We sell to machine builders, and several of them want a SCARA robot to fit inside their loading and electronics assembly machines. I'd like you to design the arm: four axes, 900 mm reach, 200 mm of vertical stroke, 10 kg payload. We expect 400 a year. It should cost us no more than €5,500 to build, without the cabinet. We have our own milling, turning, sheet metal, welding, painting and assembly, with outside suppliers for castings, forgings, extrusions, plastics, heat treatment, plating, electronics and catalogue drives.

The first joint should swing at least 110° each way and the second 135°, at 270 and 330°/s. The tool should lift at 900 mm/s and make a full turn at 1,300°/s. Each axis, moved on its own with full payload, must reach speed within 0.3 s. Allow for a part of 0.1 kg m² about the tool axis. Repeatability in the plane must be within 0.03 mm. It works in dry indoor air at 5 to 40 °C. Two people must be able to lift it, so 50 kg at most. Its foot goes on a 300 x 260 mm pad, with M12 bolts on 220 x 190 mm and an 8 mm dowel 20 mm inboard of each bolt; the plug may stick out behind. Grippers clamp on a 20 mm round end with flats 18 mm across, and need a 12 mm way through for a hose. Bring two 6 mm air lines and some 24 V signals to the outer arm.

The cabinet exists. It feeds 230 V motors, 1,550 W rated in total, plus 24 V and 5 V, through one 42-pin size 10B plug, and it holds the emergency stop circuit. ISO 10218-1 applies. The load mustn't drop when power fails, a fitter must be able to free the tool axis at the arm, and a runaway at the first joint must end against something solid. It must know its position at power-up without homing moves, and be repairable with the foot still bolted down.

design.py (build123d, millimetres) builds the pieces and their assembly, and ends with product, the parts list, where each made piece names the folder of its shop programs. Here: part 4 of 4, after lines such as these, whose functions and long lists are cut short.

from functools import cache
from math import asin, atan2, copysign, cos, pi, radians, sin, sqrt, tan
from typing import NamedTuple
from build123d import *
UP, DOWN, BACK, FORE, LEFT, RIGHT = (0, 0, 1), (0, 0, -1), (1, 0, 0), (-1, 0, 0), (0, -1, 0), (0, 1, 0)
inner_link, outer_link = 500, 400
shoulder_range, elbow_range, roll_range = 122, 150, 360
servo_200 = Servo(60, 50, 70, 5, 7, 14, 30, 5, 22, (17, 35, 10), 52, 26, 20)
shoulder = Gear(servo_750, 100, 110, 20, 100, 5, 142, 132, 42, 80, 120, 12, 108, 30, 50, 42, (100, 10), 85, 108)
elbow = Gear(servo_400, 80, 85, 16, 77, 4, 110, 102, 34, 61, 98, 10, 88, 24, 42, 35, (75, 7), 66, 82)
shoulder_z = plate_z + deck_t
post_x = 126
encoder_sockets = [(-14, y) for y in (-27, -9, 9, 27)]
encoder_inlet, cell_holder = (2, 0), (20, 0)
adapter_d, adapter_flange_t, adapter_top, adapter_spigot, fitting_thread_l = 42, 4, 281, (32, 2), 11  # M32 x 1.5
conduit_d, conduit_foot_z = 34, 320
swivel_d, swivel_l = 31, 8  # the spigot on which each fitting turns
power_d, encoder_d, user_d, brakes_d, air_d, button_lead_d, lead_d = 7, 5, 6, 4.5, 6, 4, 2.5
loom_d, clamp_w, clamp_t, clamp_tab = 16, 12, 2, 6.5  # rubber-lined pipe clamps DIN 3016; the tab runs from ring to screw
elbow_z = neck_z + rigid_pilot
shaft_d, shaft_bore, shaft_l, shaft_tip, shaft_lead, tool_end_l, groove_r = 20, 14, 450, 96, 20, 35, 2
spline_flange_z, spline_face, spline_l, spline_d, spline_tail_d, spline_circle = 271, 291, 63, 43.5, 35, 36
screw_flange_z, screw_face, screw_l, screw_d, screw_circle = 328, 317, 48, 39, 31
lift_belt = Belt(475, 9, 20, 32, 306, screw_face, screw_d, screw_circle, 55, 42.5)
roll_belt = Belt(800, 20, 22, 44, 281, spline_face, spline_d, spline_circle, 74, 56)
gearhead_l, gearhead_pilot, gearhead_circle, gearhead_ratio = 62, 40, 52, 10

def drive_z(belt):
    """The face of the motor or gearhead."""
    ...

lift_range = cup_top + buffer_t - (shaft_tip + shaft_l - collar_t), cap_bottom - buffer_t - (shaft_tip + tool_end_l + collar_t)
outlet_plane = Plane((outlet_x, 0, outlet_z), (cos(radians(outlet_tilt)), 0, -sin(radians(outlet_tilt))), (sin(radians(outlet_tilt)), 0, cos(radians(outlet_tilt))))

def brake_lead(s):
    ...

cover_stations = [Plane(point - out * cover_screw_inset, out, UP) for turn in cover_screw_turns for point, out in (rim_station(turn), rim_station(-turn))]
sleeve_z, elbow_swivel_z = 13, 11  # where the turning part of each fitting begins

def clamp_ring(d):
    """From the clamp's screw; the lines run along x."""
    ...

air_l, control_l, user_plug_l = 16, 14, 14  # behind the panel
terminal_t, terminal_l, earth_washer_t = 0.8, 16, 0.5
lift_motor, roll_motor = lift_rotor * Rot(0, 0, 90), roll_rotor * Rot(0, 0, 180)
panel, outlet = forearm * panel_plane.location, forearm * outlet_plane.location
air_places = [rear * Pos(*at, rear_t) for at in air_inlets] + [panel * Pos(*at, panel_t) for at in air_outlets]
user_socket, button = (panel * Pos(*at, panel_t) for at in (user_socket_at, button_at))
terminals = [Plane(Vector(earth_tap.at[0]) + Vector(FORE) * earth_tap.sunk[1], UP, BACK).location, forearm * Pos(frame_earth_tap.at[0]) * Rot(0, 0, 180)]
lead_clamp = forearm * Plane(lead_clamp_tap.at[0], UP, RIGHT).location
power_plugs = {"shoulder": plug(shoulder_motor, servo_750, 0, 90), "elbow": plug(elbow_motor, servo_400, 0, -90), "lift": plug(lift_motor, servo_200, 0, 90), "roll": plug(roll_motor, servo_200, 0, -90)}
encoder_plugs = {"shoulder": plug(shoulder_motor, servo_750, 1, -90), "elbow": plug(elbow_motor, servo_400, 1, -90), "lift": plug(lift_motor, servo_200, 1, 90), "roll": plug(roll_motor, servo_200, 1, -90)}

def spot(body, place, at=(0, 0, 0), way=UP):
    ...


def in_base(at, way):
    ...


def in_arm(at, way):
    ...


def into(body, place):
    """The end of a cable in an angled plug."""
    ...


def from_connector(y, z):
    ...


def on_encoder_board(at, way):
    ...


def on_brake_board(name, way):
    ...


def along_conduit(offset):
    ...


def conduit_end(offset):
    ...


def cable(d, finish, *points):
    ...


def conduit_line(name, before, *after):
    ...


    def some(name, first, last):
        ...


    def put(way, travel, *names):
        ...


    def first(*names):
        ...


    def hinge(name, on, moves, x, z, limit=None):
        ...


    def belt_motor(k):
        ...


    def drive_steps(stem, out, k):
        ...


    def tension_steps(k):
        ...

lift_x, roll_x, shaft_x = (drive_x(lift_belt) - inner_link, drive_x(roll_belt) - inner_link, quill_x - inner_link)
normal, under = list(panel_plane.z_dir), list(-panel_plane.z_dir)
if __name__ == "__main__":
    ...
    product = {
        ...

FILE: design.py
        # The controller keeps shoulder and elbow within their ranges; the bumpers meet them one to three degrees further on
        "joints": [
            hinge("shoulder", "base", "inner arm", 0, shoulder_z + 31, shoulder_range),
            hinge("elbow", "inner arm", "outer arm", -inner_link, elbow_z - 25, elbow_range),
            hinge("roll", "outer arm", "spline nut", shaft_x, spline_flange_z, roll_range),
            {"name": "lift", "type": "slide", "on": "spline nut", "moves": "shaft", "at": [shaft_x, 0, spline_flange_z], "axis": list(UP), "range": list(lift_range)},
            hinge("shoulder rotor", "base", "shoulder rotor", 0, shoulder_z - 35),
            hinge("elbow rotor", "outer arm", "elbow rotor", -inner_link, elbow_z + 30),
            hinge("screw nut", "outer arm", "screw nut", shaft_x, screw_flange_z + 10),
            hinge("lift rotor", "outer arm", "lift rotor", lift_x, drive_z(lift_belt) + 5),
            hinge("roll pulley", "outer arm", "roll pulley", roll_x, drive_z(roll_belt) + 5),
            hinge("roll rotor", "outer arm", "roll rotor", roll_x, drive_z(roll_belt) + gearhead_l + 5),
            # The conduit turns both fittings, and ends their travel
            {**hinge("post swivel", "base", "post swivel", post_x, adapter_top + sleeve_z - swivel_l / 2, shoulder_range), "holds_by": "load"},
            {"name": "arm swivel", "type": "hinge", "on": "outer arm", "moves": "arm swivel", "at": list((outlet * Pos(0, 0, elbow_swivel_z - swivel_l / 2)).position), "axis": list(outlet_plane.z_dir),
             "range": [-elbow_range - 10, elbow_range + 10], "holds_by": "load"},
        ],
        "stops": [{"joint": "lift", "at": lift_range[0], "between": ["Stop collar-2", "Buffer-1"]}, {"joint": "lift", "at": lift_range[1], "between": ["Stop collar-1", "Buffer-2"]}],
        "couples": [
            {"follows": "shoulder rotor", "drive": "shoulder", "ratio": -shoulder.ratio, "between": ["Shoulder wave generator-1", "Shoulder flexspline-1"], "unit": True},
            {"follows": "elbow rotor", "drive": "elbow", "ratio": elbow.ratio, "between": ["Elbow wave generator-1", "Elbow flexspline-1"], "unit": True},
            {"follows": "screw nut", "drive": "lift", "ratio": -360 / shaft_lead, "between": ["Screw nut-1", "Shaft-1"], "unit": True},
            {"follows": "lift rotor", "drive": "screw nut", "between": ["Lift pulley-1", "Screw nut pulley-1"], "belt": "Lift belt-1"},
            {"follows": "roll pulley", "drive": "roll", "between": ["Roll pulley-1", "Spline nut pulley-1"], "belt": "Roll belt-1"},
            {"follows": "roll rotor", "drive": "roll pulley", "ratio": gearhead_ratio, "between": ["Gearhead sun-1", "Gearhead carrier-1"], "unit": True},
        ],
        # Shoulder and elbow are limited by their reducers; lift and roll are the motors' torque through the gearing, less losses.
        # The roll's belt pulls 315 N at rated torque and 485 N at the controller's peak, and the brake slips at 365 N; on 22 teeth it is rated for about 630 N. It is jacked to 250 N a span.
        "drives": [
            {"joint": "shoulder", "by": ["Shoulder motor case-1", "Shoulder rotor-1"], "rated": 137, "peak": 333, "speed": 300},
            {"joint": "elbow", "by": ["Elbow motor case-1", "Elbow rotor-1"], "rated": 63, "peak": 137, "speed": 375},
            {"joint": "lift", "by": ["Belt motor case-1", "Belt motor rotor-1"], "rated": 280, "peak": 840, "speed": 1041, "brake": True, "with": "roll"},
            {"joint": "roll", "by": ["Belt motor case-2", "Belt motor rotor-2"], "rated": 11, "peak": 17, "speed": 1500, "brake": True},
        ],
        "tools": [{"on": "Shaft-1", "at": [shaft_x, 0, shaft_tip], "payload_kg": 10}],
        # Supplies, all from the controller's cabinet through the 42-pin connector (10 A a pin):
        #   230 V servo outputs, 4 x 0.75 mm2 shielded: shoulder 4.8 A (15 A peak, two pins a phase), elbow 2.8 A (9 A), lift and roll 1.5 A (5 A) each
        #   5 V 0.6 A and four RS-485 pairs to the encoder board, which adds 3.6 V from its cell; one cable from there to each encoder
        #   The encoder screens run through the board on pins of their own, and are earthed at its standoffs
        #   24 V 0.7 A, 0 V and both poles of the cabinet's brake output to the brake board; from there to both brakes (0.3 A each) and the release button
        #   Output and button each switch both poles of the coils, so that no one short between two cores releases the brakes
        #   24 V 1.5 A user lines and two 6 mm air lines to the panel; protective earth to base and outer frame
        # The cabinet's two-channel stop circuit cuts the servo outputs and the brake output; its amplifiers hold the fuses and each motor's overload guard.
        # Each motor is earthed through its own cable. The inner arm holds nothing electric, and is earthed only through the reducers.
        "cables": [
            cable(conduit_d, "#1e1e1e plastic", *along_conduit((0, 0)), conduit_end((0, 0))),
            cable(power_d, "orange rubber", from_connector(-11, 20), in_base((28, -50, 106), FORE), in_base((-4, -48, 79), DOWN), in_base((23, -49, 54), BACK), into("base", power_plugs["shoulder"])),
            conduit_line("elbow power", [from_connector(-12, -7), in_base((55, -57, 56), (-1, -0.3, -0.2))], in_arm((-119, -49, 366), DOWN), in_arm((-75, -47, 335), BACK), into("outer arm", power_plugs["elbow"])),
            conduit_line("lift power", [from_connector(-12, 7), in_base((55, -57, 67), (-1, -0.3, -0.2))], into("outer arm", power_plugs["lift"])),
            conduit_line("roll power", [from_connector(11, -7), in_base((55, 49, 58), (-1, 0.3, -0.1))], in_arm((-112, 33, 410), (-0.9, -1, 0.1)), into("outer arm", power_plugs["roll"])),
            cable(7, "green rubber", from_connector(0, 7), in_base((79, 9, 96), FORE), in_base((49, 10, 69), DOWN), in_base((76, 4, 41), (1, -0.2, -0.3)), on_encoder_board(encoder_inlet, DOWN)),
            cable(encoder_d, "green rubber", on_encoder_board(encoder_sockets[3], UP), in_base((87, 46, 36), RIGHT), in_base((68, 64, 35), FORE), in_base((49, 39, 34), LEFT), into("base", encoder_plugs["shoulder"])),
            conduit_line("elbow encoder", [on_encoder_board(encoder_sockets[1], UP), in_base((49, -44, 46), (-1, -0.6, 0))], in_arm((-113, -43, 377), DOWN), in_arm((-76, -41, 354), BACK),
                         into("outer arm", encoder_plugs["elbow"])),
            conduit_line("lift encoder", [on_encoder_board(encoder_sockets[0], UP), in_base((54, -47, 64), (-1, -0.4, 0.3))], into("outer arm", encoder_plugs["lift"])),
            conduit_line("roll encoder", [on_encoder_board(encoder_sockets[2], UP), in_base((50, 42, 63), (-1, 0.6, 0.2))], in_arm((-118, 44, 438), (-0.3, 0, 1)), into("outer arm", encoder_plugs["roll"])),
            conduit_line("brakes", [from_connector(-3, -7), in_base((54, -51, 56), (-1, -0.2, 0))], in_arm((-127, -24, 386), (-0.7, 0.7, -1)), on_brake_board("supply", DOWN)),
            cable(lead_d, "black rubber", on_brake_board("lift", UP), spot("outer arm", lift_motor * Pos(brake_lead(servo_200)), (0, 0, 5), DOWN)),
            cable(lead_d, "black rubber", on_brake_board("roll", UP), in_arm((-139, -15, 410), (0.7, -0.7, 1)), spot("outer arm", roll_motor * Pos(brake_lead(servo_200)), (4, 0, 0), FORE)),

            cable(button_lead_d, "red rubber", on_brake_board("button", UP), *(spot("outer arm", lead_clamp * Pos(clamp_ring(button_lead_d)), (x, 0, 0), BACK) for x in (-clamp_w / 2, clamp_w / 2)),
                  spot("outer arm", button, (0, 0, -control_l))),
            conduit_line("user", [from_connector(11, 7), in_base((55, 55, 70), (-1, 0.3, -0.2))], in_arm((-139, 28, 417), (-0.7, -1, 0.5)), spot("outer arm", user_socket, (0, 0, -control_l - user_plug_l))),
            conduit_line("air 1", [spot("base", air_places[1], (0, 0, -air_l), DOWN), in_base((55, 64, 63), (-1, 0.2, -0.3))], in_arm((-136, 44, 422), (-0.5, -0.8, 1)), spot("outer arm", air_places[2], (0, 0, -air_l))),
            conduit_line("air 2", [spot("base", air_places[0], (0, 0, -air_l), DOWN), in_base((55, 58, 51), (-1, 0.1, -0.1))], in_arm((-139, 12, 406), (0.1, -1, 0.1)), spot("outer arm", air_places[3], (0, 0, -air_l))),
            cable(lead_d, "#b5c22a rubber", from_connector(-11, -20), in_base((90, -37, 44), LEFT), in_base((129, -60, 69), BACK), spot("base", terminals[0], (terminal_l, 0, 2), FORE)),
            conduit_line("earth", [from_connector(11, -20), in_base((54, 50, 50), (-1, 0.3, -0.1))], in_arm((-115, 47, 363), DOWN), spot("outer arm", terminals[1], (terminal_l, 0, 2), FORE)),
        ],
        "order": [
            # The shoulder is built upside down, the arm lying on the bench. In service the plate screws come out from above, as the arm is swung, and arm, gear and motor lift off as one.
            first("Inner arm"), put(DOWN, 10, "Arm cover"), put(DOWN, 15, "Arm cover screw"), put(DOWN, 60, "Shoulder grease cap"), put(DOWN, 50, "Shoulder output O-ring", "Diamond pin-2"),
            put(DOWN, 50, "Shoulder circular spline", "Shoulder output bearing", "Shoulder flexspline"), put(DOWN, 60, "Shoulder output screw"),
            {"group": "base", "steps": [first("Base"), put(UP, 30, "Dowel"), put(UP, 25, "Shoulder plate"), put(UP, 30, "Plate screw"), put(UP, 15, "Shoulder input O-ring", "Diamond pin-1")]},
            put(DOWN, 30, "@base"), put(DOWN, 180, "Shoulder ring screw"),
            *drive_steps("Shoulder", UP, 1), put(DOWN, 180, "@Shoulder drive"), put(DOWN, 155, "Shoulder flange screw"), put(BACK, 20, "Shoulder plug"),
            put(UP, 50, "Elbow grease cap"), put(UP, 45, "Elbow output O-ring", "Diamond pin-3"), put(UP, 45, "Elbow circular spline", "Elbow output bearing", "Elbow flexspline"), put(UP, 60, "Elbow output screw"),
            {"group": "frame", "steps": [first("Outer frame"), put(DOWN, 15, "Diamond pin-4")]},
            put(UP, 10, "Elbow input O-ring"), put(UP, 20, "@frame"), put(UP, 80, "Elbow ring screw"),
            *drive_steps("Elbow", DOWN, 2), put(UP, 90, "@Elbow drive"), put(UP, 115, "Elbow flange screw"), put(LEFT, 15, "Elbow plug"),
            put(UP, 25, "Earth terminal-2"), put(UP, 25, "Earth washer-2"), put(UP, 30, "Earth screw-2"),
            put(UP, 100, "Spline nut", "Spline nut bearing"), put(UP, 60, "Spline bearing screw"), put(UP, 40, "Motor post"),
            # Each belt is laid on both its pulleys on the bench, rests on their flanges, and goes in with them; its drive is then jacked back and tightened
            {"group": "spline pulley", "steps": [first("Spline nut pulley"), put(DOWN, 8, "Spline pulley flange-1"), put(UP, 30, "Roll belt"), put(UP, 8, "Spline pulley flange-2")]},
            {"group": "roll drive", "steps": [first("Gearhead case", "Gearhead sun", "Gearhead carrier"), put(UP, 35, *belt_motor(2)), put(UP, 25, "Roll motor screw"), put(DOWN, 40, "Roll motor plate"),
                                              put(DOWN, 35, "Gearhead screw"), put(DOWN, 35, "Roll pulley"), put(DOWN, 30, "@spline pulley"), put(DOWN, 5, "Pulley flange-2"), put(DOWN, 20, "Pulley end screw-2")]},
            put(UP, 50, "@roll drive"), put(UP, 40, "Spline pulley screw"), *tension_steps(2),
            {"group": "screw pulley", "steps": [first("Screw nut pulley"), put(DOWN, 8, "Screw pulley flange"), put(UP, 20, "Lift belt")]},
            {"group": "lift drive", "steps": [first(*belt_motor(1)), put(DOWN, 40, "Lift motor plate"), put(UP, 20, "Lift motor screw"), put(DOWN, 35, "Lift pulley")]},
            {"group": "shaft unit", "steps": [first("Shaft", "Screw nut", "Screw nut bearing"), put(DOWN, 240, "Nut plate"), put(UP, 25, "Screw bearing screw"), put(DOWN, 230, "@screw pulley"),
                                              put(DOWN, 25, "Screw pulley screw"), put(UP, 210, "Stop cup"), put(BACK, 12, "Cup set screw"), put(UP, 190, "Buffer-1"), put(UP, 15, "Stop collar-2"),
                                              put(UP, 8, "Snap ring"), put(RIGHT, 30, "Collar screw-2"),
                                              put(UP, 25, "@lift drive"), put(DOWN, 5, "Pulley flange-1"), put(DOWN, 20, "Pulley end screw-1")]},
            put(UP, 230, "@shaft unit"), put(UP, 30, "Tower screw"), *tension_steps(1),
            put(UP, 10, "Board spacer"), put(UP, 10, "Brake board"), put(UP, 20, "Brake board screw"), put(LEFT, 12, *some("Belt motor plug", 1, 2)), put(FORE, 12, *some("Belt motor plug", 3, 4)),
            {"group": "panel", "steps": [first("User panel"), put(normal, 20, *some("Air fitting", 3, 4)), put(under, 20, *some("Air fitting nut", 3, 4)), put(under, 20, "Panel bracket"),
                                         put(normal, 20, "Panel screw", "User socket", "Brake button", "Brake button cap", "Release notice"), put(under, 15, "Control nut"), put(under, 15, "User plug"),
                                         put(RIGHT, 10, "Lead clamp"), put(RIGHT, 15, "Clamp screw-5")]},
            put(UP, 170, "@panel"), put(UP, 20, "Panel bracket screw"),
            {"group": "conduit strip", "steps": [first("Conduit strip"), put(list(outlet_plane.z_dir), 22, "Swivel base", "Angled fitting"), put(FORE, 10, "Harness bracket"), put(BACK, 25, "Bracket screw")]},
            put(BACK, 160, "@conduit strip"), put(BACK, 30, "Strip screw"), put(UP, 25, *some("Cable clamp", 3, 4)), put(UP, 15, *some("Clamp screw", 3, 4)),
            # Each block comes from the mould with its insert in it
            {"group": "cover blocks", "steps": [first("Cover insert"), put(UP, 12, "Cover block")]},
            put(UP, 20, "@cover blocks"), put(DOWN, 40, *some("Cover screw", 3, 8)),
            *({"put": [f"Cover screw-{k}"], "path": [[0, 0, -44], list(station.x_dir * 70)]} for k, station in enumerate(cover_stations[:2], 1)),
            # The frame is the blocks' jig: the cover, centred by buffer and strip, comes down on their glue
            put(UP, 230, "Cover"),
            put(DOWN, 170, "Nut cap"), put(DOWN, 15, "Cap screw"), put(DOWN, 135, "Buffer-2"), put(DOWN, 50, "Stop collar-1"), put(RIGHT, 30, "Collar screw-1"),
            put(UP, 100, "Shoulder stop pin", "Stop pin"), put(UP, 100, "Bumper"), {"group": "post", "steps": [first("Conduit post"), put(DOWN, 16, "Grommet-1")]}, put(UP, 110, "@post"),
            put(UP, 10, "Conduit adapter"), put(UP, 15, "Adapter screw"), put(UP, 35, "Grommet-2"), put(UP, 15, "Straight fitting", "Fitting sleeve"),
            # The base's cable clamps are screwed on through the open bottom
            put(DOWN, 25, *some("Cable clamp", 1, 2)), put(DOWN, 15, *some("Clamp screw", 1, 2)),
            put(BACK, 15, "Earth terminal-1"), put(BACK, 15, "Earth washer-1"), put(BACK, 20, "Earth screw-1"),
            {"group": "bottom cover", "steps": [first("Bottom cover"), put(DOWN, 12, "Standoff"), put(UP, 10, "Encoder board"), put(UP, 12, "Encoder board screw")]},
            put(DOWN, 20, "@bottom cover"), put(DOWN, 15, "Bottom screw"),
            {"group": "rear plate", "steps": [first("Rear plate"), put(BACK, 20, "Connector housing", "Connector insert", "Connector lever"), put(DOWN, 12, "Connector nut-1", "Connector nut-3"),
                                              put(UP, 12, "Connector nut-2", "Connector nut-4"), put(FORE, 15, "Connector screw"),
                                              put(BACK, 20, *some("Air fitting", 1, 2)), put(FORE, 20, *some("Air fitting nut", 1, 2))]},
            put(BACK, 20, "@rear plate"), put(BACK, 15, "Rear screw"),
        ],
        "show": [
            {"move": {"shoulder": -55, "elbow": -70, "lift": 55, "post swivel": -45, "arm swivel": 75}, "seconds": 1.1}, {"move": {"lift": -85}, "seconds": 0.6}, {"move": {"lift": 55}, "seconds": 0.6},
            {"move": {"shoulder": 75, "elbow": 90, "roll": 200, "post swivel": 60, "arm swivel": -105}, "seconds": 1.6}, {"move": {"lift": -85}, "seconds": 0.6}, {"move": {"lift": 55}, "seconds": 0.6},
            {"move": {"shoulder": 0, "elbow": 0, "lift": 0, "roll": 0, "post swivel": 0, "arm swivel": 0}, "seconds": 1.1},
        ],
        "stands": False,
        "mounted": ["Base-1"],
        "spec": {"grams": 41000, "volts": 230, "watts": 1550, "loads": [{"on": "Shaft-1", "newtons": 98, "way": list(DOWN), "at": [shaft_x, 0, shaft_tip]}]},
    }
